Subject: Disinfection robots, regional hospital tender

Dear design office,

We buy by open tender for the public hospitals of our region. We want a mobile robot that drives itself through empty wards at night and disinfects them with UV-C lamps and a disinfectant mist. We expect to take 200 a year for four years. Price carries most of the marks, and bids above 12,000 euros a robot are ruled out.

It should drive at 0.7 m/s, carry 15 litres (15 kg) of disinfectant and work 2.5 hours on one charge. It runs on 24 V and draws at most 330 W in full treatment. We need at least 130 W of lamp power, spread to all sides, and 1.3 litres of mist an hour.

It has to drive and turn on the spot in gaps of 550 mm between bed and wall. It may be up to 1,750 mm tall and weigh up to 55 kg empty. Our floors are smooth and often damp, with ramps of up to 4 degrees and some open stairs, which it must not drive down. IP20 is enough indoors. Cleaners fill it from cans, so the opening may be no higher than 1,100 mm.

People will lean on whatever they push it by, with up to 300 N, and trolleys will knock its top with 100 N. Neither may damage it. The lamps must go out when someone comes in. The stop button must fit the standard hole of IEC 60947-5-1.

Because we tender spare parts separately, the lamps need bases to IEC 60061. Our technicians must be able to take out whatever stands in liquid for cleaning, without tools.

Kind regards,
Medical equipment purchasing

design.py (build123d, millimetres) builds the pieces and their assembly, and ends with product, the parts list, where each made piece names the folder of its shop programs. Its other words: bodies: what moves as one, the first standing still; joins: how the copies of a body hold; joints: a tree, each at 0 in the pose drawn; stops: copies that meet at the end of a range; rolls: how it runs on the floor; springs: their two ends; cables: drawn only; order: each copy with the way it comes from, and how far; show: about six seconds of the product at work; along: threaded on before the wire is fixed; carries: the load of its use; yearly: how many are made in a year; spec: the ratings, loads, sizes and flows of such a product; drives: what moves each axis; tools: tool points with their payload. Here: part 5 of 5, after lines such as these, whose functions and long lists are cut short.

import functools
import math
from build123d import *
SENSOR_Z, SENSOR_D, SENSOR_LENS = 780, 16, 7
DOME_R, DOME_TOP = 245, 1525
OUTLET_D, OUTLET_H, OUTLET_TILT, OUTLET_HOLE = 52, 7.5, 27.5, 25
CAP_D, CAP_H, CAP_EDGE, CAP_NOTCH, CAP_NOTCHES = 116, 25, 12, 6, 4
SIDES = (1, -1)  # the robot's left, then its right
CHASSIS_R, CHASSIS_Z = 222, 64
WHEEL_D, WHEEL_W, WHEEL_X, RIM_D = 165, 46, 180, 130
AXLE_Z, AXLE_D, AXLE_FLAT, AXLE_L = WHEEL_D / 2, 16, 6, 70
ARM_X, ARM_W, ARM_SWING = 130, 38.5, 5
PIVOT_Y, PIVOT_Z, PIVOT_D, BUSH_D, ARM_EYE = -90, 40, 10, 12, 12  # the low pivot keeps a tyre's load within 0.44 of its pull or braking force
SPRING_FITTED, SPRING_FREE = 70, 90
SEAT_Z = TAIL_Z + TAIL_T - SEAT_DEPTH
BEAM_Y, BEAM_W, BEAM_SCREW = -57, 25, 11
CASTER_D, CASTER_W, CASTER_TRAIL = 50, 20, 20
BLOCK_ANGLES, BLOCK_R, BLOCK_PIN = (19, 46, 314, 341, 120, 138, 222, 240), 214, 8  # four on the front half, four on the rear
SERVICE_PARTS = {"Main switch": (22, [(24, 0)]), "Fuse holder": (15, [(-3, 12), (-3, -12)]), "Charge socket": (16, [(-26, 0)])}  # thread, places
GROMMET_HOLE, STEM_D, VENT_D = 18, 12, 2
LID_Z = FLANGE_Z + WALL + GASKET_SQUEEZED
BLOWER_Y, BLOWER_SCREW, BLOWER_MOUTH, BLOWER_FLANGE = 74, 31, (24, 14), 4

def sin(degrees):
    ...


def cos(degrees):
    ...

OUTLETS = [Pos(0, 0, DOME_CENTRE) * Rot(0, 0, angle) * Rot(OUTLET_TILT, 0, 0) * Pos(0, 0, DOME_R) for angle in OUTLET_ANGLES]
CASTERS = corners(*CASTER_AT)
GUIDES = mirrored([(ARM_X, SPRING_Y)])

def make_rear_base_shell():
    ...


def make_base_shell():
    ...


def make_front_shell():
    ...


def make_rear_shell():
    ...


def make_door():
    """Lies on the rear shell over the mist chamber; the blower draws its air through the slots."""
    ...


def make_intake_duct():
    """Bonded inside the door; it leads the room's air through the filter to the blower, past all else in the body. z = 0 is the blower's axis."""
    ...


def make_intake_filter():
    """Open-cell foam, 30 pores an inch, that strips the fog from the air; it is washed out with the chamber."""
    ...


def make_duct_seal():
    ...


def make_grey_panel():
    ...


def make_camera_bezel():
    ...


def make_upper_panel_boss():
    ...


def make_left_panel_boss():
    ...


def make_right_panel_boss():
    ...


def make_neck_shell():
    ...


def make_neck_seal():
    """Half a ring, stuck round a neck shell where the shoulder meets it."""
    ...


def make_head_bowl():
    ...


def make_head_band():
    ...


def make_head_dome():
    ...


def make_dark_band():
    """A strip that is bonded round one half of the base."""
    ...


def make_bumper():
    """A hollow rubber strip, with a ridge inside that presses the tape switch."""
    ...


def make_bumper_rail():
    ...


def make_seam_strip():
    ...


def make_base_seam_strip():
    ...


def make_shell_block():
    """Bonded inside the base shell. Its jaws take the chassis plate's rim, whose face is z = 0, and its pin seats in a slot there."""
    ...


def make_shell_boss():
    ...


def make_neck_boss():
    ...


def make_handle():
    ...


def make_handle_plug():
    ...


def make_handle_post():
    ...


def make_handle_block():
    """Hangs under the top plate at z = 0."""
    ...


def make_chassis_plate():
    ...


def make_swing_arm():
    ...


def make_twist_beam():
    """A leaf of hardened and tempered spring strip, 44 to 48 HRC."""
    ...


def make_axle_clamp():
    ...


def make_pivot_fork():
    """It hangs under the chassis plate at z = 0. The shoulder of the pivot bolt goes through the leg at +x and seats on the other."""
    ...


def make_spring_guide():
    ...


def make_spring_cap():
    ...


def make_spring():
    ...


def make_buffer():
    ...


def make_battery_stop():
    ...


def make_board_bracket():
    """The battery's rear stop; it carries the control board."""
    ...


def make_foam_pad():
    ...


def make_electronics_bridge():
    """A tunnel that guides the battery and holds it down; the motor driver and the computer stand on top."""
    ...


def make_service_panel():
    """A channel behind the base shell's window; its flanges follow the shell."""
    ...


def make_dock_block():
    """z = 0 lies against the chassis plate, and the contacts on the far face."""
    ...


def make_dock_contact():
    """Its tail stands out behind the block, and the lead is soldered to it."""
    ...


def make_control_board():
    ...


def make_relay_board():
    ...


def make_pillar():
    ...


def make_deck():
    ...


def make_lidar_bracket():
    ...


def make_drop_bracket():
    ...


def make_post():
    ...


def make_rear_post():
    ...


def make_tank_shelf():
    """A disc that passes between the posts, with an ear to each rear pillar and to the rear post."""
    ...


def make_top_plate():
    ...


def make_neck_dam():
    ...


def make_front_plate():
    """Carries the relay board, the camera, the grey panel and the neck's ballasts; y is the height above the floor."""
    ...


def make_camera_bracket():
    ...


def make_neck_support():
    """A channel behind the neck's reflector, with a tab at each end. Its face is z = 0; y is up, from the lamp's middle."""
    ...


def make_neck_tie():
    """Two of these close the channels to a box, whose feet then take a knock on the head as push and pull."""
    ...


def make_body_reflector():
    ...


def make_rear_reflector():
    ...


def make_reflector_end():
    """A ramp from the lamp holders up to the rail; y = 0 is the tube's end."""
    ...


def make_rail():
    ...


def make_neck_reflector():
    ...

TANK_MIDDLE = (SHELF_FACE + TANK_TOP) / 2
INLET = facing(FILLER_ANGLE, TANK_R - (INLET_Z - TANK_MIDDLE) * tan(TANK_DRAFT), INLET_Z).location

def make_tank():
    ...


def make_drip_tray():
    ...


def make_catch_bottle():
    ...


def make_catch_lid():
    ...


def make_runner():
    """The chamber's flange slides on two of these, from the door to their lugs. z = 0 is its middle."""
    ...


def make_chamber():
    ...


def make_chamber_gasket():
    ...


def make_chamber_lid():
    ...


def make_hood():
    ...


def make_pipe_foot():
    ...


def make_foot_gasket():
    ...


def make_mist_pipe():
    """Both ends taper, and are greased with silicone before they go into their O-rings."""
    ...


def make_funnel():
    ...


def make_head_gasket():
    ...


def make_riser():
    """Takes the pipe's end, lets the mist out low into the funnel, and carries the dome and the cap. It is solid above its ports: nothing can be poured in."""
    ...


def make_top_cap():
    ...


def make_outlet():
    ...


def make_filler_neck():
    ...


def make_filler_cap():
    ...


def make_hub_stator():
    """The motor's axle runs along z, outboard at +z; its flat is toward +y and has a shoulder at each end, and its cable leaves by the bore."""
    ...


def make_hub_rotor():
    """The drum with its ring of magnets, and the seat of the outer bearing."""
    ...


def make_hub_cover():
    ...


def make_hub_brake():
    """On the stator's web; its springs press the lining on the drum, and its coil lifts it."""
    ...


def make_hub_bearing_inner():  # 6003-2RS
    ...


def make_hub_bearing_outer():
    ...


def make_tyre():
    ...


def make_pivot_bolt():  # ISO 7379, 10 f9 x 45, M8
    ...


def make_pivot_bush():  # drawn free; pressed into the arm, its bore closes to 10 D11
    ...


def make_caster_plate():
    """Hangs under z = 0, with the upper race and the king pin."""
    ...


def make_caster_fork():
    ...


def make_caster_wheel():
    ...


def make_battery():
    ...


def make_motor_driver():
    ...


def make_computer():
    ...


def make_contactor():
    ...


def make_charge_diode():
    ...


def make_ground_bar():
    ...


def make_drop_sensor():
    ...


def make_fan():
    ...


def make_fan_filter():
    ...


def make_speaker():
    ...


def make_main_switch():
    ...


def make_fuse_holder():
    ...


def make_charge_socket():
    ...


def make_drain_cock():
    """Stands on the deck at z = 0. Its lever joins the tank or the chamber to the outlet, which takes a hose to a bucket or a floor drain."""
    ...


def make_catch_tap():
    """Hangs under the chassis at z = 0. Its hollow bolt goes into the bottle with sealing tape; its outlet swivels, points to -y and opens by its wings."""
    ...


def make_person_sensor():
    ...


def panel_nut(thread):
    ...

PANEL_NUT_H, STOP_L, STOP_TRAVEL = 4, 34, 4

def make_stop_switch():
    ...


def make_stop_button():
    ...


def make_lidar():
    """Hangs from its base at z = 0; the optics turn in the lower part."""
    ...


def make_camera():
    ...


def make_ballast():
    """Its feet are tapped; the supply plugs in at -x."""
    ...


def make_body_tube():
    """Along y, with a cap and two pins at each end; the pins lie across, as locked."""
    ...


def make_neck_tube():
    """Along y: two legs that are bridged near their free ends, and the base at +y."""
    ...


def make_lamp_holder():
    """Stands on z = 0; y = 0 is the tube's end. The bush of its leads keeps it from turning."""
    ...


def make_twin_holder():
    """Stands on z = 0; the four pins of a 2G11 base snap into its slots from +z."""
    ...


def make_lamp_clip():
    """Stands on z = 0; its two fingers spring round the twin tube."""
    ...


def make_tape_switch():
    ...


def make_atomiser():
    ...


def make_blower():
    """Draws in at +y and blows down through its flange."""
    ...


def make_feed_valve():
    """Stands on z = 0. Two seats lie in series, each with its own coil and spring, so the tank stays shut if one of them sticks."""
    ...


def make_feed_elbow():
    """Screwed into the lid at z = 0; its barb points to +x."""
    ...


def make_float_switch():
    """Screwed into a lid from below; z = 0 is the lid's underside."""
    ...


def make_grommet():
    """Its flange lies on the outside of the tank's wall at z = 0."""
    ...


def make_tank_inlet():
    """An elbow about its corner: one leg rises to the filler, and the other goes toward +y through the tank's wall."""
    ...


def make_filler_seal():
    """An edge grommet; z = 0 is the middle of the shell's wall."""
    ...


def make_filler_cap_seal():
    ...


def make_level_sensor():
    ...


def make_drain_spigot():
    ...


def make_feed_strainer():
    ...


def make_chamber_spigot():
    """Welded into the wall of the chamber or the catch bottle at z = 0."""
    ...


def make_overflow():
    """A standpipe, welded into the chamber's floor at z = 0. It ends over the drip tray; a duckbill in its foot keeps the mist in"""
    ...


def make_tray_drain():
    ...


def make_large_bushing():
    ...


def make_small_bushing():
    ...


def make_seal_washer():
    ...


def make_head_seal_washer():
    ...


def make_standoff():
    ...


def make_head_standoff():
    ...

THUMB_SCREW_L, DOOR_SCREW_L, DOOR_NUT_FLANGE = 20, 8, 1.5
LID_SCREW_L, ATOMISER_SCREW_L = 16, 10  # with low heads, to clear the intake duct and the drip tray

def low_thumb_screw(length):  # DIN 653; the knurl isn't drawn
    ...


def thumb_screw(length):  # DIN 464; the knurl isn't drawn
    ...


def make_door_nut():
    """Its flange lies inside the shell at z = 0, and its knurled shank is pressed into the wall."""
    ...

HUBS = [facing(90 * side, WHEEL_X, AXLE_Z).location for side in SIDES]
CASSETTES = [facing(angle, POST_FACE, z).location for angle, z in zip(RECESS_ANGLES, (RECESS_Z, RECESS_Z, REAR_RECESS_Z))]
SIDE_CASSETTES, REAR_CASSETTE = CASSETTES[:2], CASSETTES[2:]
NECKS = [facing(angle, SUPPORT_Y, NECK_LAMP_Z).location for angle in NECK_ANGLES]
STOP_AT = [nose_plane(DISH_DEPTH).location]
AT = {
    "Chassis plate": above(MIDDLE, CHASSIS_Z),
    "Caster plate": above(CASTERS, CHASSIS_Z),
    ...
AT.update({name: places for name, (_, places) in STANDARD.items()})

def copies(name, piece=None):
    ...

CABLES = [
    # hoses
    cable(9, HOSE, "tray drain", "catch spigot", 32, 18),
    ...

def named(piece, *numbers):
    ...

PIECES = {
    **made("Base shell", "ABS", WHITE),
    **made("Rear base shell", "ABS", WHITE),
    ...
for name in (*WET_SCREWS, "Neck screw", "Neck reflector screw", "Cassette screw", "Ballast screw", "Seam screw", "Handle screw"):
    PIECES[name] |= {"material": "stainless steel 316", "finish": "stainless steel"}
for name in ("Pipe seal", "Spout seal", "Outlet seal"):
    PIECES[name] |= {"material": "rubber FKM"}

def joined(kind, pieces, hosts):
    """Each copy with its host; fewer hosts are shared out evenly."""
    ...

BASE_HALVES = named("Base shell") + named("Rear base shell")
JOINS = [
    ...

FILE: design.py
    *joined("weld", named("Hood"), named("Chamber lid")),  # hot gas
    *joined("weld", named("Riser"), named("Funnel")),  # hot gas
    *joined("weld", named("Overflow") + named("Chamber spigot", 1), named("Chamber")),  # hot gas
    *joined("weld", named("Catch lid") + named("Chamber spigot", 2), named("Catch bottle")),  # hot gas
    *joined("weld", named("Tank inlet"), named("Tank")),  # hot gas
    *joined("snap", named("Neck tube"), named("Lamp clip")),
    *joined("snap", named("Outlet"), named("Head dome")),
    *joined("press", named("Outlet seal"), named("Outlet")),  # these O-rings are stretched or tucked into their grooves
    *joined("press", named("Spout seal"), named("Filler neck")),
    *joined("press", named("Pipe seal") * 2, named("Pipe foot") + named("Riser") + named("Mist pipe") * 2),  # the pipe can slide in its O-rings
    *joined("press", named("Filler cap seal"), named("Filler cap")),
    *joined("press", named("Filler seal"), named("Rear shell")),
    *joined("press", named("Grommet"), named("Tank")),
    *joined("press", named("Feed strainer") + named("Level sensor") + named("Drain spigot"), named("Grommet")),
]

UP, DOWN, AHEAD, ASTERN = [0, 0, 1], [0, 0, -1], [0, -1, 0], [0, 1, 0]


def axis(place, sign=1):
    return [round(sign * v, 6) + 0 for v in Plane(place).z_dir]


def put(names, way, travel):
    return {"put": names, "from": way, "travel": travel}


def fit(piece, *numbers, travel=60, sign=1):
    """Copies that come in along their own z, those with one direction in one step."""
    steps = {}
    for name in named(piece, *numbers):
        steps.setdefault(tuple(axis(AT[piece][int(name.rpartition("-")[2]) - 1], sign)), []).append(name)
    return [put(names, list(way), travel) for way, names in steps.items()]


def group(name, first, steps, way, travel):
    return [{"group": name, "steps": [{"put": first}, *steps]}, put([f"@{name}"], way, travel)]


def share(k, count, start=0):
    """The numbers of the k-th set of count copies."""
    return range(start + k * count + 1, start + (k + 1) * count + 1)


def hub_motor(k, *parts):
    return [name for part in parts for name in named(part, *share(k, len(AT[part]) // 2))]


def wheel_unit(k):
    motor = hub_motor(k, "Hub stator", "Hub rotor", "Hub cover", "Hub brake", "Hub bearing inner", "Hub bearing outer", "Tyre")
    steps = [*fit("Pivot bush", *share(k, 2)), put(named("Pivot fork", k + 1), UP, 70), *fit("Pivot bolt", k + 1, travel=70), *fit("Pivot nut", k + 1)]
    steps += [put(motor, UP, 150), *fit("Axle clamp", k + 1), *fit("Clamp screw", *share(k, 2))]
    return group(f"wheel unit {k + 1}", named("Swing arm", k + 1), steps, axis(HUBS[k]), 150)

def base_cover(k, way, *steps):
    blocks = [put([f"Shell block-{n}"], [-sin(BLOCK_ANGLES[n - 1]), cos(BLOCK_ANGLES[n - 1]), 0], 40) for n in share(k, 4)]
    steps = [*blocks, put(named("Dark band", k + 1), way, 250), *steps]
    return group(f"base cover {k + 1}", [BASE_HALVES[k]], steps, way, 260)


def cassette(k):
    steps = fit("Reflector end", *share(k, 2)) if k < len(SIDE_CASSETTES) else []
    steps += [*fit("Lamp holder", *share(k, 4)), *fit("Holder screw", *share(k, 4)), *fit("Rail", *share(k, 2)), *fit("Rail screw", *share(k, 4))]
    steps += [*fit("Ballast", k + 1), *fit("Ballast screw", *share(k, 2))]
    return group(f"lamp cassette {k + 1}", [(named("Body reflector") + named("Rear reflector"))[k]], steps, axis(CASSETTES[k]), 100)


def dowelled(k):
    return group(f"post {k + 1}", [(named("Post") + named("Rear post"))[k]], fit("Post dowel", *share(k, 2), sign=-1, travel=20), UP, 60)


def neck_side(k):
    way = axis(NECKS[k])
    holders = [*fit("Twin holder", k + 1), *fit("Lamp clip", k + 1), *fit("Twin holder screw", *share(k, 2))]
    lamp = group(f"neck lamp {k + 1}", named("Neck reflector", k + 1), holders, way, 150)
    shell = group(f"neck half {k + 1}", named("Neck shell", k + 1), [*fit("Neck boss", *share(k, 4), sign=-1), put(named("Neck seal", k + 1), way, 90)], way, 180)
    return [*lamp, *fit("Neck reflector screw", *share(k, 4)), *shell, *fit("Neck screw", *share(k, 4))]


def outlets():
    """Each outlet takes its O-ring before it is snapped in."""
    return [step for k, place in enumerate(OUTLETS, 1) for step in group(f"outlet {k}", named("Outlet", k), fit("Outlet seal", k, sign=-1, travel=20), axis(place), 30)]


def tubes(piece):
    """Each tube slides into its holders and locks with a quarter turn."""
    return [{**put([name], axis(place), 80), "turn": {"at": list(place.position), "axis": UP, "angle": 90}} for name, place in zip(named(piece), AT[piece])]


ORDER = [
    {"put": named("Chassis plate")},
    *[put([f"{part}-{k}" for part in ("Caster plate", "Caster fork", "Caster wheel")], DOWN, 80) for k in (1, 2, 3, 4)],
    *fit("Caster screw", travel=70),
    *fit("Drop sensor", 3), *fit("Drop sensor screw", 5, 6), *fit("Small bushing", 1, 2),
    *group("dock", named("Dock block"), [*fit("Dock contact"), *fit("Contact screw")], DOWN, 80), *fit("Dock screw"),
    *fit("Buffer", 1, 2), *wheel_unit(0), *wheel_unit(1), *fit("Fork screw", travel=110),
    *fit("Spring guide", travel=110), *fit("Guide screw", 1, 2), *fit("Spring", travel=90),
    *[step for k in (1, 2) for step in group(f"spring cap {k}", named("Spring cap", k), [put(named("Buffer", k + 2), DOWN, 20)], UP, 80)],
    *fit("Guide screw", 3, 4),
    *group("electronics", named("Electronics bridge"), [
        *fit("Foam pad", 1, 2, travel=110), *fit("Motor driver"), *fit("Driver screw", travel=110), *fit("Computer"), *fit("Computer screw", travel=110),
    ], UP, 130),
    *group("controller", named("Board bracket"), [*fit("Board standoff", 1, 2, 3, 4, sign=-1), *fit("Foam pad", 9), *fit("Control board"), *fit("Board screw", 1, 2, 3, 4)], UP, 140),
    *fit("Bridge screw", travel=140), *fit("Contactor"), *fit("Charge diode"), *fit("Ground bar"), *fit("Contactor screw"),
    *group("service panel", named("Service panel"), [
        *fit("Service panel nut", travel=20), *fit("Fan"), *fit("Fan filter"), *fit("Fan screw"), *fit("Speaker"), *fit("Speaker screw"),
        *[step for name in SERVICE_PARTS for step in fit(name) + fit(f"{name} nut")],
    ], UP, 150),
    *fit("Service panel screw"),
    *group("catch bottle", named("Catch bottle"), [*fit("Chamber spigot", 2), *group("catch lid", named("Catch lid"), fit("Float switch", 2, sign=-1), UP, 70)], UP, 60),
    *fit("Catch tap", sign=-1),
    *fit("Pillar", 1, 2, 3, 4, travel=150), *fit("Pillar screw"), *fit("Twist beam", sign=-1), *fit("Beam screw"), *fit("Pillar stud"),
    *group("deck", named("Deck"), [
        *fit("Large bushing"), *fit("Drip tray"), *fit("Tray drain"), *fit("Tray drain nut"), *fit("Seal washer", 1, 2, 3, 4),
        *[step for k in (0, 1) for step in group(f"runner {k + 1}", named("Runner", k + 1), fit("Standoff", *share(k, 2)), UP, 60)], *fit("Standoff screw"),
        *fit("Feed valve"), *fit("Valve screw"), *fit("Drain cock"), *fit("Drain cock nut"), *dowelled(0), *dowelled(1), *dowelled(2), *fit("Post screw", 1, 2, 3),
        *group("lidar", named("Lidar bracket"), [*fit("Lidar", sign=-1), *fit("Lidar screw")], UP, 80), *fit("Lidar bracket screw"),
        *[step for k in (0, 1) for step in group(f"drop sensor {k + 1}", named("Drop bracket", k + 1), fit("Drop sensor", k + 1) + fit("Drop sensor screw", *share(k, 2)), UP, 60)],
        *fit("Drop bracket screw"),
    ], UP, 80),
    *fit("Pillar", 5, 6, 7, 8, travel=680),
    *group("shelf", named("Tank shelf"), [
        *dowelled(3), *fit("Post screw", 4), *group("pipe foot", named("Pipe foot"), [*fit("Pipe seal", 1), *fit("Foot gasket", sign=-1)], DOWN, 40), *fit("Foot screw"),
    ], UP, 540),
    *fit("Shelf screw"), *fit("Foam pad", 3, 4, 5, 6, travel=40),
    *group("tank", named("Tank"), [put(named("Tank inlet"), axis(INLET), 40), *fit("Grommet", sign=-1), *fit("Level sensor", sign=-1)], UP, 540),
    *fit("Feed strainer", sign=-1, travel=55), *fit("Drain spigot", sign=-1, travel=40),
    *group("top plate", named("Top plate"), [*fit("Small bushing", 3, 4), *fit("Foam pad", 7, 8), *fit("Neck dam"), *fit("Handle block", sign=-1), *fit("Handle block screw")], UP, 100),
    *fit("Top screw"), *fit("Mist pipe", travel=560),
    *group("front plate", named("Front plate"), [
        *fit("Front plate nut"), *fit("Board standoff", 5, 6, 7, 8, sign=-1), *fit("Ballast", 4, 5), *fit("Ballast screw", 7, 8, 9, 10),
    ], AHEAD, 100),
    *fit("Front plate screw"), *fit("Relay board"), *fit("Board screw", 5, 6, 7, 8),
    *group("camera", named("Camera bracket"), [*fit("Depth camera"), *fit("Camera screw")], AHEAD, 100), *fit("Camera bracket screw"),
    *[step for k in (0, 1) for step in group(f"neck support {k + 1}", named("Neck support", k + 1), fit("Support nut", *share(k, 2), travel=20), UP, 520)],
    *fit("Support screw"), *fit("Neck tie"), *fit("Tie screw"), *neck_side(0), *neck_side(1),
    *fit("Head bowl", travel=120), *fit("Head standoff", travel=140),
    *group("manifold", named("Funnel"), [*fit("Riser", travel=100), *fit("Pipe seal", 2, sign=-1)], UP, 100),
    *fit("Head seal washer", travel=140), *fit("Funnel screw", travel=140),
    *group("head cover", named("Head dome"), [*outlets(), *fit("Head band", sign=-1), *fit("Head gasket", sign=-1)], UP, 120),
    *fit("Dome screw"), *fit("Top cap"),
    *group("rear half", named("Rear shell"), [*fit("Shell boss", 3, sign=-1), *fit("Filler seal"), *fit("Door nut", sign=-1, travel=20), *fit("Person sensor", 2, 3), *fit("Person sensor nut", 2, 3)], ASTERN, 260),
    *fit("Shell screw", 3),
    *group("handle", named("Handle"), [*fit("Handle post", sign=-1), *fit("Handle plug", sign=-1, travel=30)], ASTERN, 150), *fit("Handle screw", travel=80),
    *group("front half", named("Front shell"), [
        *fit("Shell boss", 1, 2, sign=-1), *[put([name], [-side, 0, 0], 40) for name, side in zip(named("Seam strip"), SIDES)],
        put(named("Stop switch") + named("Stop button"), axis(STOP_AT[0]), 60), *fit("Stop switch nut"),
    ], AHEAD, 260),
    *fit("Shell screw", 1, 2), *fit("Seam screw", *share(0, 6)),
    *group("grey panel", named("Grey panel"), [
        *fit("Camera bezel"), *[step for boss in ("Upper", "Left", "Right") for step in fit(f"{boss} panel boss", sign=-1)], *fit("Person sensor", 1), *fit("Person sensor nut", 1),
    ], AHEAD, 100),
    *fit("Panel screw"),
    *group("filler", named("Filler neck"), fit("Spout seal", sign=-1, travel=20), UP, 80), *fit("Seal washer", 7, 8), *fit("Filler screw"),
    *group("filler cap", named("Filler cap"), fit("Filler cap seal", sign=-1, travel=30), UP, 40),
    put(named("Battery"), AHEAD, 360), put(named("Battery stop"), AHEAD, 80), *fit("Battery stop screw", travel=30),
    *base_cover(
        0, AHEAD, *[put([name], [-side, 0, 0], 40) for name, side in zip(named("Base seam strip"), SIDES)],
        put(named("Bumper rail"), AHEAD, 120), *fit("Bumper washer"), *fit("Bumper screw"), put(named("Tape switch"), AHEAD, 120), put(named("Bumper"), AHEAD, 120),
    ),
    *base_cover(1, ASTERN), *fit("Seam screw", *share(0, 4, 6)),
    *cassette(0), *cassette(1), *cassette(2), *fit("Cassette screw"),
    *tubes("Body tube"), *fit("Neck tube", travel=80),
    # The chamber goes in and out through the door as one unit, with no tool: six thumb screws, three plugs and two hoses.
    *group("chamber", named("Chamber"), [
        *fit("Lid nut", sign=-1, travel=20), *fit("Overflow", travel=80), *fit("Chamber spigot", 1), *fit("Atomiser", travel=80), *fit("Seal washer", 5, 6), *fit("Atomiser screw"), *fit("Chamber gasket"),
        *group("lid", named("Chamber lid"), [
            *fit("Hood"), *fit("Feed elbow"), *fit("Float switch", 1, sign=-1), *fit("Gland"), *fit("Blower"), *fit("Blower screw"),
        ], UP, 80),
        *fit("Lid screw"),
    ], ASTERN, 330),
    {"put": named("Thumb screw"), "path": [[0, 0, 23], [0, 170, 0]]},
    *group("door", named("Door"), [put(named("Intake duct"), AHEAD, 70), put(named("Intake filter"), UP, 50), put(named("Duct seal"), AHEAD, 20)], ASTERN, 160),
    *fit("Door screw", travel=20),
]

HANDS = ("left", "right")
CASTER_NAMES = [f"{end} {hand} caster" for end in ("front", "rear") for hand in HANDS]
BODIES, JOINTS, STOPS, SPRINGS, DRIVES = {"frame": named("Chassis plate")}, [], [], [], []
for k, (hand, side) in enumerate(zip(HANDS, SIDES)):
    arm, wheel, suspension = f"{hand} arm", f"{hand} wheel", f"{hand} suspension"
    BODIES[arm] = hub_motor(k, "Swing arm", "Pivot bush", "Axle clamp", "Clamp screw", "Hub stator", "Hub brake", "Hub bearing inner") + named("Beam screw", k + 1, k + 3)
    BODIES[wheel] = hub_motor(k, "Hub rotor", "Hub cover", "Hub bearing outer", "Tyre")
    pivot = [side * ARM_X, PIVOT_Y, PIVOT_Z]  # the floor is the load that holds the arm against its spring
    JOINTS.append({"name": suspension, "type": "hinge", "on": "frame", "moves": arm, "at": pivot, "axis": [1, 0, 0], "range": [-ARM_SWING, ARM_SWING], "holds_by": "load"})
    JOINTS.append({"name": wheel, "type": "hinge", "on": arm, "moves": wheel, "at": [side * WHEEL_X, 0, AXLE_Z], "axis": [1, 0, 0]})
    STOPS += [{"joint": suspension, "at": angle, "between": [f"Swing arm-{k + 1}", f"Buffer-{k + number}"]} for angle, number in ((-ARM_SWING, 1), (ARM_SWING, 3))]
    SPRINGS.append({"copy": f"Spring-{k + 1}", "from": [arm, [*GUIDES[k], SEAT_Z]], "to": ["frame", [*GUIDES[k], SEAT_Z + SPRING_FITTED]]})
    # 486 degrees a second on the 165 tyre are 0.7 m/s; on a slope of 5 degrees each brake holds 2.4 of its 5 N m
    DRIVES.append({"joint": wheel, "by": [f"Hub stator-{k + 1}", f"Hub rotor-{k + 1}"], "rated": 5, "peak": 12, "speed": 486, "brake": True})
SPRINGS.append({"copy": "Twist beam-1", **{end: [f"{hand} arm", [side * ARM_X, BEAM_Y, PIVOT_Z]] for end, hand, side in zip(("from", "to"), HANDS, SIDES)}})
for k, (caster, (x, y)) in enumerate(zip(CASTER_NAMES, CASTERS), 1):
    BODIES[f"{caster} fork"], BODIES[f"{caster} wheel"] = named("Caster fork", k), named("Caster wheel", k)
    JOINTS.append({"name": f"{caster} swivel", "type": "hinge", "on": "frame", "moves": f"{caster} fork", "at": [x, y, CHASSIS_Z - 9], "axis": UP})
    JOINTS.append({"name": f"{caster} wheel", "type": "hinge", "on": f"{caster} fork", "moves": f"{caster} wheel", "at": [x, y + CASTER_TRAIL, CASTER_D / 2], "axis": [1, 0, 0]})
BODIES["stop button"] = named("Stop button")
JOINTS.append({
    "name": "stop button", "type": "slide", "on": "frame", "moves": "stop button", "at": list(STOP_AT[0].position), "axis": axis(STOP_AT[0], -1),
    "range": [0, STOP_TRAVEL], "holds_by": ["Stop button-1", "Stop switch-1"],
})
STOPS += [{"joint": "stop button", "at": at, "between": ["Stop button-1", "Stop switch-1"]} for at in (0, STOP_TRAVEL)]
WHEELS = [[f"{hand} wheel", f"Tyre-{k}"] for k, hand in enumerate(HANDS, 1)] + [[f"{caster} wheel", f"Caster wheel-{k}"] for k, caster in enumerate(CASTER_NAMES, 1)]


def swivels(*angles):
    return {f"{caster} swivel": angle for caster, angle in zip(CASTER_NAMES, angles)}


SHOW = [
    {"light": True, "seconds": 0.6},
    {"move": {"roll": 600}, "seconds": 2.4},
    {"move": swivels(180, 180, 180, 180), "seconds": 0.6},
    {"move": {"roll": 400}, "seconds": 2},
    {"move": {"stop button": STOP_TRAVEL}, "seconds": 0.4},
    {"light": False, "seconds": 0.3},
]

if __name__ == "__main__":
    assembly = Compound(children=[
        *copies("Chassis plate", make_chassis_plate()),  # Chassis plate
        *copies("Caster plate", make_caster_plate()),  # Caster plate
        *copies("Caster fork", make_caster_fork()),  # Caster fork
        *copies("Caster wheel", make_caster_wheel()),  # Caster wheel
        *copies("Hub stator", make_hub_stator()),  # Hub stator
        *copies("Hub rotor", make_hub_rotor()),  # Hub rotor
        *copies("Hub cover", make_hub_cover()),  # Hub cover
        *copies("Hub brake", make_hub_brake()),  # Hub brake
        *copies("Hub bearing inner", make_hub_bearing_inner()),  # Hub bearing inner
        *copies("Hub bearing outer", make_hub_bearing_outer()),  # Hub bearing outer
        *copies("Tyre", make_tyre()),  # Tyre
        *copies("Swing arm", make_swing_arm()),  # Swing arm
        *copies("Axle clamp", make_axle_clamp()),  # Axle clamp
        *copies("Pivot bush", make_pivot_bush()),  # Pivot bush
        *copies("Pivot fork", make_pivot_fork()),  # Pivot fork
        *copies("Pivot bolt", make_pivot_bolt()),  # Pivot bolt
        *copies("Twist beam", make_twist_beam()),  # Twist beam
        *copies("Spring guide", make_spring_guide()),  # Spring guide
        *copies("Spring", make_spring()),  # Spring
        *copies("Spring cap", make_spring_cap()),  # Spring cap
        *copies("Buffer", make_buffer()),  # Buffer
        *copies("Battery", make_battery()),  # Battery
        *copies("Battery stop", make_battery_stop()),  # Battery stop
        *copies("Board bracket", make_board_bracket()),  # Board bracket
        *copies("Electronics bridge", make_electronics_bridge()),  # Electronics bridge
        *copies("Foam pad", make_foam_pad()),  # Foam pad
        *copies("Motor driver", make_motor_driver()),  # Motor driver
        *copies("Computer", make_computer()),  # Computer
        *copies("Control board", make_control_board()),  # Control board
        *copies("Contactor", make_contactor()),  # Contactor
        *copies("Charge diode", make_charge_diode()),  # Charge diode
        *copies("Ground bar", make_ground_bar()),  # Ground bar
        *copies("Drop bracket", make_drop_bracket()),  # Drop bracket
        *copies("Drop sensor", make_drop_sensor()),  # Drop sensor
        *copies("Service panel", make_service_panel()),  # Service panel
        *copies("Fan", make_fan()),  # Fan
        *copies("Fan filter", make_fan_filter()),  # Fan filter
        *copies("Speaker", make_speaker()),  # Speaker
        *copies("Main switch", make_main_switch()),  # Main switch
        *copies("Fuse holder", make_fuse_holder()),  # Fuse holder
        *copies("Charge socket", make_charge_socket()),  # Charge socket
        *copies("Main switch nut", panel_nut(22)),  # Main switch nut
        *copies("Fuse holder nut", panel_nut(15)),  # Fuse holder nut
        *copies("Charge socket nut", panel_nut(16)),  # Charge socket nut
        *copies("Drain cock", make_drain_cock()),  # Drain cock
        *copies("Drain cock nut", panel_nut(16)),  # Drain cock nut
        *copies("Catch bottle", make_catch_bottle()),  # Catch bottle
        *copies("Catch lid", make_catch_lid()),  # Catch lid
        *copies("Catch tap", make_catch_tap()),  # Catch tap
        *copies("Dock block", make_dock_block()),  # Dock block
        *copies("Dock contact", make_dock_contact()),  # Dock contact
        *copies("Pillar", make_pillar()),  # Pillar
        *copies("Base shell", make_base_shell()),  # Base shell
        *copies("Rear base shell", make_rear_base_shell()),  # Rear base shell
        *copies("Shell block", make_shell_block()),  # Shell block
        *copies("Base seam strip", make_base_seam_strip()),  # Base seam strip
        *copies("Dark band", make_dark_band()),  # Dark band
        *copies("Bumper rail", make_bumper_rail()),  # Bumper rail
        *copies("Tape switch", make_tape_switch()),  # Tape switch
        *copies("Bumper", make_bumper()),  # Bumper
        *copies("Deck", make_deck()),  # Deck
        *copies("Large bushing", make_large_bushing()),  # Large bushing
        *copies("Small bushing", make_small_bushing()),  # Small bushing
        *copies("Lidar bracket", make_lidar_bracket()),  # Lidar bracket
        *copies("Lidar", make_lidar()),  # Lidar
        *copies("Post", make_post()),  # Post
        *copies("Rear post", make_rear_post()),  # Rear post
        *copies("Ballast", make_ballast()),  # Ballast
        *copies("Drip tray", make_drip_tray()),  # Drip tray
        *copies("Tray drain", make_tray_drain()),  # Tray drain
        *copies("Tray drain nut", panel_nut(STEM_D)),  # Tray drain nut
        *copies("Seal washer", make_seal_washer()),  # Seal washer
        *copies("Standoff", make_standoff()),  # Standoff
        *copies("Runner", make_runner()),  # Runner
        *copies("Thumb screw", thumb_screw(THUMB_SCREW_L)),  # Thumb screw
        *copies("Chamber", make_chamber()),  # Chamber
        *copies("Overflow", make_overflow()),  # Overflow
        *copies("Chamber spigot", make_chamber_spigot()),  # Chamber spigot
        *copies("Atomiser", make_atomiser()),  # Atomiser
        *copies("Chamber gasket", make_chamber_gasket()),  # Chamber gasket
        *copies("Chamber lid", make_chamber_lid()),  # Chamber lid
        *copies("Hood", make_hood()),  # Hood
        *copies("Blower", make_blower()),  # Blower
        *copies("Feed valve", make_feed_valve()),  # Feed valve
        *copies("Feed elbow", make_feed_elbow()),  # Feed elbow
        *copies("Float switch", make_float_switch()),  # Float switch
        *copies("Tank shelf", make_tank_shelf()),  # Tank shelf
        *copies("Pipe foot", make_pipe_foot()),  # Pipe foot
        *copies("Foot gasket", make_foot_gasket()),  # Foot gasket
        *copies("Tank", make_tank()),  # Tank
        *copies("Tank inlet", make_tank_inlet()),  # Tank inlet
        *copies("Grommet", make_grommet()),  # Grommet
        *copies("Feed strainer", make_feed_strainer()),  # Feed strainer
        *copies("Level sensor", make_level_sensor()),  # Level sensor
        *copies("Drain spigot", make_drain_spigot()),  # Drain spigot
        *copies("Filler neck", make_filler_neck()),  # Filler neck
        *copies("Filler seal", make_filler_seal()),  # Filler seal
        *copies("Filler cap", make_filler_cap()),  # Filler cap
        *copies("Filler cap seal", make_filler_cap_seal()),  # Filler cap seal
        *copies("Top plate", make_top_plate()),  # Top plate
        *copies("Neck dam", make_neck_dam()),  # Neck dam
        *copies("Handle block", make_handle_block()),  # Handle block
        *copies("Handle", make_handle()),  # Handle
        *copies("Handle post", make_handle_post()),  # Handle post
        *copies("Handle plug", make_handle_plug()),  # Handle plug
        *copies("Front plate", make_front_plate()),  # Front plate
        *copies("Relay board", make_relay_board()),  # Relay board
        *copies("Camera bracket", make_camera_bracket()),  # Camera bracket
        *copies("Depth camera", make_camera()),  # Depth camera
        *copies("Mist pipe", make_mist_pipe()),  # Mist pipe
        *copies("Neck support", make_neck_support()),  # Neck support
        *copies("Neck tie", make_neck_tie()),  # Neck tie
        *copies("Neck reflector", make_neck_reflector()),  # Neck reflector
        *copies("Twin holder", make_twin_holder()),  # Twin holder
        *copies("Lamp clip", make_lamp_clip()),  # Lamp clip
        *copies("Neck tube", make_neck_tube()),  # Neck tube
        *copies("Neck shell", make_neck_shell()),  # Neck shell
        *copies("Neck seal", make_neck_seal()),  # Neck seal
        *copies("Neck boss", make_neck_boss()),  # Neck boss
        *copies("Head bowl", make_head_bowl()),  # Head bowl
        *copies("Head standoff", make_head_standoff()),  # Head standoff
        *copies("Head seal washer", make_head_seal_washer()),  # Head seal washer
        *copies("Funnel", make_funnel()),  # Funnel
        *copies("Riser", make_riser()),  # Riser
        *copies("Head gasket", make_head_gasket()),  # Head gasket
        *copies("Head band", make_head_band()),  # Head band
        *copies("Head dome", make_head_dome()),  # Head dome
        *copies("Outlet", make_outlet()),  # Outlet
        *copies("Top cap", make_top_cap()),  # Top cap
        *copies("Rear shell", make_rear_shell()),  # Rear shell
        *copies("Door nut", make_door_nut()),  # Door nut
        *copies("Door", make_door()),  # Door
        *copies("Door screw", thumb_screw(DOOR_SCREW_L)),  # Door screw
        *copies("Intake duct", make_intake_duct()),  # Intake duct
        *copies("Intake filter", make_intake_filter()),  # Intake filter
        *copies("Duct seal", make_duct_seal()),  # Duct seal
        *copies("Front shell", make_front_shell()),  # Front shell
        *copies("Shell boss", make_shell_boss()),  # Shell boss
        *copies("Seam strip", make_seam_strip()),  # Seam strip
        *copies("Stop switch", make_stop_switch()),  # Stop switch
        *copies("Stop button", make_stop_button()),  # Stop button
        *copies("Stop switch nut", panel_nut(22)),  # Stop switch nut
        *copies("Person sensor", make_person_sensor()),  # Person sensor
        *copies("Person sensor nut", panel_nut(SENSOR_D)),  # Person sensor nut
        *copies("Grey panel", make_grey_panel()),  # Grey panel
        *copies("Camera bezel", make_camera_bezel()),  # Camera bezel
        *copies("Upper panel boss", make_upper_panel_boss()),  # Upper panel boss
        *copies("Left panel boss", make_left_panel_boss()),  # Left panel boss
        *copies("Right panel boss", make_right_panel_boss()),  # Right panel boss
        *copies("Body reflector", make_body_reflector()),  # Body reflector
        *copies("Rear reflector", make_rear_reflector()),  # Rear reflector
        *copies("Reflector end", make_reflector_end()),  # Reflector end
        *copies("Lamp holder", make_lamp_holder()),  # Lamp holder
        *copies("Rail", make_rail()),  # Rail
        *copies("Body tube", make_body_tube()),  # Body tube
        *copies("Caster screw"),  # Caster screw
        *copies("Clamp screw"),  # Clamp screw
        *copies("Pivot nut"),  # Pivot nut
        *copies("Fork screw"),  # Fork screw
        *copies("Beam screw"),  # Beam screw
        *copies("Battery stop screw"),  # Battery stop screw
        *copies("Guide screw"),  # Guide screw
        *copies("Bridge screw"),  # Bridge screw
        *copies("Driver screw"),  # Driver screw
        *copies("Computer screw"),  # Computer screw
        *copies("Board standoff"),  # Board standoff
        *copies("Board screw"),  # Board screw
        *copies("Contactor screw"),  # Contactor screw
        *copies("Drop sensor screw"),  # Drop sensor screw
        *copies("Drop bracket screw"),  # Drop bracket screw
        *copies("Fan screw"),  # Fan screw
        *copies("Speaker screw"),  # Speaker screw
        *copies("Service panel nut"),  # Service panel nut
        *copies("Service panel screw"),  # Service panel screw
        *copies("Dock screw"),  # Dock screw
        *copies("Contact screw"),  # Contact screw
        *copies("Pillar screw"),  # Pillar screw
        *copies("Shelf screw"),  # Shelf screw
        *copies("Pillar stud"),  # Pillar stud
        *copies("Bumper washer"),  # Bumper washer
        *copies("Bumper screw"),  # Bumper screw
        *copies("Lidar screw"),  # Lidar screw
        *copies("Lidar bracket screw"),  # Lidar bracket screw
        *copies("Post screw"),  # Post screw
        *copies("Post dowel"),  # Post dowel
        *copies("Standoff screw"),  # Standoff screw
        *copies("Valve screw"),  # Valve screw
        *copies("Foot screw"),  # Foot screw
        *copies("Top screw"),  # Top screw
        *copies("Ballast screw"),  # Ballast screw
        *copies("Atomiser screw", low_thumb_screw(ATOMISER_SCREW_L)),  # Atomiser screw
        *copies("Lid screw", low_thumb_screw(LID_SCREW_L)),  # Lid screw
        *copies("Lid nut", make_door_nut()),  # Lid nut
        *copies("Blower screw"),  # Blower screw
        *copies("Gland"),  # Gland
        *copies("Pipe seal"),  # Pipe seal
        *copies("Filler screw"),  # Filler screw
        *copies("Spout seal"),  # Spout seal
        *copies("Handle block screw"),  # Handle block screw
        *copies("Handle screw"),  # Handle screw
        *copies("Front plate nut"),  # Front plate nut
        *copies("Front plate screw"),  # Front plate screw
        *copies("Camera screw"),  # Camera screw
        *copies("Camera bracket screw"),  # Camera bracket screw
        *copies("Support nut"),  # Support nut
        *copies("Support screw"),  # Support screw
        *copies("Tie screw"),  # Tie screw
        *copies("Twin holder screw"),  # Twin holder screw
        *copies("Neck reflector screw"),  # Neck reflector screw
        *copies("Neck screw"),  # Neck screw
        *copies("Funnel screw"),  # Funnel screw
        *copies("Outlet seal"),  # Outlet seal
        *copies("Dome screw"),  # Dome screw
        *copies("Shell screw"),  # Shell screw
        *copies("Seam screw"),  # Seam screw
        *copies("Panel screw"),  # Panel screw
        *copies("Holder screw"),  # Holder screw
        *copies("Rail screw"),  # Rail screw
        *copies("Cassette screw"),  # Cassette screw
    ])

product = {
    "name": "UV-C and mist disinfection robot",
    "yearly": 200,
    "pieces": PIECES,
    "bodies": BODIES,
    "joins": JOINS,
    "joints": JOINTS,
    "stops": STOPS,
    "springs": SPRINGS,
    "drives": DRIVES,
    "rolls": {"along": AHEAD, "wheels": WHEELS},
    "tools": [{"on": "Tank-1", "at": [0, 0, TANK_MIDDLE], "payload_kg": 15}],
    "carries": [{"on": ["Tank-1"], "newtons": 150}],
    "cables": CABLES,
    "order": ORDER,
    "show": SHOW,
    "spec": {
        "grams": 50000,
        "size": [None, None, DOME_TOP + CAP_H],
        "volts": 24,
        "watts": 330,
        "ip": 20,
        "run_hours": 2.5,
        "flows": [{"of": "air", "bar": 0.002, "in": [0, BLOWER_Y, LID_Z + 2], "out": list((OUTLETS[0] * Pos(0, 0, OUTLET_H - 2)).position), "bore": 8}],
        "loads": [{"on": "Handle-1", "newtons": 300, "way": DOWN}, {"on": "Head band-1", "newtons": 100, "way": ASTERN}],  # leaning until it tips; a knock
    },
}
